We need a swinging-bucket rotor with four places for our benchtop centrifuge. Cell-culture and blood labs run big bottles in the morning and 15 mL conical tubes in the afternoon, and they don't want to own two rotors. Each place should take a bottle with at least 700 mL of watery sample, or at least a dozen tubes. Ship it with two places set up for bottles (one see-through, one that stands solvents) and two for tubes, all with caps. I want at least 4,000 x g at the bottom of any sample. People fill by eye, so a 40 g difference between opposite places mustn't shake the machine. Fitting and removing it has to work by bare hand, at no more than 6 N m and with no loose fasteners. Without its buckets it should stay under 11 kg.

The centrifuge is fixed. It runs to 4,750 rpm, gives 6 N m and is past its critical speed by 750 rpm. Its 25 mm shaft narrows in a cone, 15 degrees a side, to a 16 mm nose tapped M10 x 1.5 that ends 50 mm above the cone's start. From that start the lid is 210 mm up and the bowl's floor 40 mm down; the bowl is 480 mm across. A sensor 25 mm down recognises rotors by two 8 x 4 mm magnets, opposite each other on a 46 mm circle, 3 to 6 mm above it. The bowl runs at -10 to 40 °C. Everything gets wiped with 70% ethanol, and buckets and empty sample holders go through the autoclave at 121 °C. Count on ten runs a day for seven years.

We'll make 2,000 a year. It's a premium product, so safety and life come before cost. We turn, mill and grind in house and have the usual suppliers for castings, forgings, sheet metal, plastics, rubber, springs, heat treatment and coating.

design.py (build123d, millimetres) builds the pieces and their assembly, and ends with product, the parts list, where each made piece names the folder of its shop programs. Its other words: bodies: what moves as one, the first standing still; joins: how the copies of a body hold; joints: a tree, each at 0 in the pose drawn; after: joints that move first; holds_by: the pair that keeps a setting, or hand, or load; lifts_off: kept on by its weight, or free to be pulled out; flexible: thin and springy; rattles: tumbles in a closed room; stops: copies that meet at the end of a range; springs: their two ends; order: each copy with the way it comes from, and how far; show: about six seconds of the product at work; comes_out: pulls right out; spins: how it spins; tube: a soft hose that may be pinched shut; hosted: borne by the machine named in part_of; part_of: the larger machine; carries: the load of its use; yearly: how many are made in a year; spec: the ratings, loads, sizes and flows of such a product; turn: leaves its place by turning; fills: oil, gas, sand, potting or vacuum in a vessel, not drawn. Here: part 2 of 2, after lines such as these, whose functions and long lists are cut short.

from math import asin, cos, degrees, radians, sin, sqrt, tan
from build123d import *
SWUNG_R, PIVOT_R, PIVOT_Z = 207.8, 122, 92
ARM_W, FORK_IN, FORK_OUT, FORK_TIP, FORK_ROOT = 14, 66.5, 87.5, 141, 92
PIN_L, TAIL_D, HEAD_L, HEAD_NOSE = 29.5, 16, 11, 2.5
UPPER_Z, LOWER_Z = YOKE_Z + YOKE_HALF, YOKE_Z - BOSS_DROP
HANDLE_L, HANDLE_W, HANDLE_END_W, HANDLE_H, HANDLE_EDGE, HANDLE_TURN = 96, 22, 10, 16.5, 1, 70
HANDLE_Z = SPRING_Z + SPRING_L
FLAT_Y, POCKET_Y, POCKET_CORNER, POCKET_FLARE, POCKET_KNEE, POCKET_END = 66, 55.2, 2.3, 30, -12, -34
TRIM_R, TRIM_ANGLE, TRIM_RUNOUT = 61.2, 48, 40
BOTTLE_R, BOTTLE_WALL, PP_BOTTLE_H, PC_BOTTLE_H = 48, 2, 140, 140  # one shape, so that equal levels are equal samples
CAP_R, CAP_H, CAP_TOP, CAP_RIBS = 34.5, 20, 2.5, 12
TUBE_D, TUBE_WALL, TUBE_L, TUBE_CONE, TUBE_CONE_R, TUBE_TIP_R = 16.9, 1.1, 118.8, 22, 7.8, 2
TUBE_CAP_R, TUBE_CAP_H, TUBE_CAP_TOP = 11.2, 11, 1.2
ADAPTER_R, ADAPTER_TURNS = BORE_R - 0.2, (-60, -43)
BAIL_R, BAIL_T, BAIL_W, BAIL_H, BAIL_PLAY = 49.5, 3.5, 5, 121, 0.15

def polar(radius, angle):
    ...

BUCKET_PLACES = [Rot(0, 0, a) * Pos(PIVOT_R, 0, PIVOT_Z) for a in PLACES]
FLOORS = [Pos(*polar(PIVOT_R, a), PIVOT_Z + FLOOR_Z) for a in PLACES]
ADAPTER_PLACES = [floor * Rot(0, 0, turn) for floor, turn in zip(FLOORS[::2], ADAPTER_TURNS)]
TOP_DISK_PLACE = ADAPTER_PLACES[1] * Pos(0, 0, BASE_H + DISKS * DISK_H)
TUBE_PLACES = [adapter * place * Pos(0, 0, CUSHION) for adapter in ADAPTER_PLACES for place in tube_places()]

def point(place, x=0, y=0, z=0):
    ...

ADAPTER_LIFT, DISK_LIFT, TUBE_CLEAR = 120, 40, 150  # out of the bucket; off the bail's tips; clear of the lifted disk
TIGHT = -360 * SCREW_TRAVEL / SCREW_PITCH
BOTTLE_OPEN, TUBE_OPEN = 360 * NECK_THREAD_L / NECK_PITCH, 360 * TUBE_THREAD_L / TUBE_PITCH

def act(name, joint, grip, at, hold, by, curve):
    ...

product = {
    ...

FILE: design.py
    "spec": {
        "size": [None, None, 203], "rpm": 4750, "rcf": 5250, "range_c": [-10, 40],
        "meets": ["water", "ethanol", "autoclave"],  # only buckets and empty ware go into the autoclave
        "wetted": ["Tube-1", "Tube cap-1", "PP bottle-1", "PC bottle-1", "Bottle cap-1"],
        "mates": [["Tube-1", "tube 15"], ["Tie-down screw-1", "M10"]],
        "loads": [{"on": "Pivot pin-1", "newtons": 31000, "way": [1, 0, 0], "at": [PIVOT_R, (FORK_IN - HEAD_L + HEAD_NOSE + FLAT_Y) / 2, PIVOT_Z]},
                  {"joint": "tie-down", "newton_metres": 5}],
        "acts": [
            {"act": "lift", "mate": "drive shaft", "grip": "Yoke-1", "at": [*polar(100, 225), UPPER_Z], "by": [],
             "curve": [[0, 92], [80, 92]], "source": "worked"},  # with the buckets taken off
            act("rotor fix", "tie-down", "T-handle-1", [*polar(40, HANDLE_TURN), HANDLE_Z + HANDLE_H / 2], "Yoke-1",
                ["Spring-1", ["Tie-down screw-1", "Thrust cup-1"], "thread of the drive shaft"], [[0, 20], [TIGHT + 30, 100], [TIGHT, 5000]]),
            act("snap a disk onto the bail", "top disk", "Adapter disk-10", point(TOP_DISK_PLACE, *polar(ADAPTER_R - 3, 72)), "Bail-2",
                [["Adapter disk-10", "Bail-2"]],
                [[DISK_LIFT, -0.3], [5, -0.3], [3.5, 5.6], [3.4, 3.9], [0.7, 2.1], [0.6, -1.5], [0.4, -0.3], [0, -0.3]]),
            act("screw cap", "tube cap", "Tube cap-1", point(TUBE_PLACES[0], TUBE_CAP_R, 0, TUBE_L - 4), "Tube-1",
                [["Tube cap-1", "Tube-1"]], [[TUBE_OPEN, 5], [45, 20], [0, 300]]),
            act("screw cap", "bottle cap", "Bottle cap-2", point(FLOORS[3], CAP_R, 0, PC_BOTTLE_H - 4), "PC bottle-1",
                [["Bottle cap-2", "PC bottle-1"]], [[BOTTLE_OPEN, 20], [20, 60], [0, 1500]]),
            act("tube from hole", "tube", "Tube cap-1", point(TUBE_PLACES[0], z=TUBE_L - 4), "Bucket-1",
                [["Tube-1", "Adapter disk-5"]], [[0, 0.2], [125, 0.2]]),
            act("lift adapter by its bail", "adapter 2", "Bail-2", point(ADAPTER_PLACES[1], BAIL_R - BAIL_T / 2, 0, BAIL_H + 3), "Bucket-3",
                [], [[0, 6.5], [ADAPTER_LIFT, 6.5]]),
            act("lift bottle from its sleeve", "bottle 1", "Bottle cap-1", point(FLOORS[1], z=PP_BOTTLE_H - 4), "Bucket-2", [], [[0, 8.3], [120, 8.3]]),
            act("bucket hang", "bucket 4.slide", "Bucket-4", point(BUCKET_PLACES[3], TRIM_R, 0, 25), "Yoke-1", [], [[110, -17], [0, -17]]),
            act("check the swing", "bucket 3.turn", "Bucket-3", point(BUCKET_PLACES[2], TRIM_R, 0, 25), "Yoke-1",
                [["Bucket-3", "Pivot pin-5"], "grease"], [[0, 0.2], [30, 2.7], [60, 4.6], [90, 5.3]]),
            act("undo the tie-down", "tie-down", "T-handle-1", [*polar(40, HANDLE_TURN), HANDLE_Z + HANDLE_H / 2], "Yoke-1",
                ["Spring-1", ["Tie-down screw-1", "Thrust cup-1"], "thread of the drive shaft"], [[TIGHT, 4000], [TIGHT + 30, 80], [0, 20]]),
        ],
    },
}
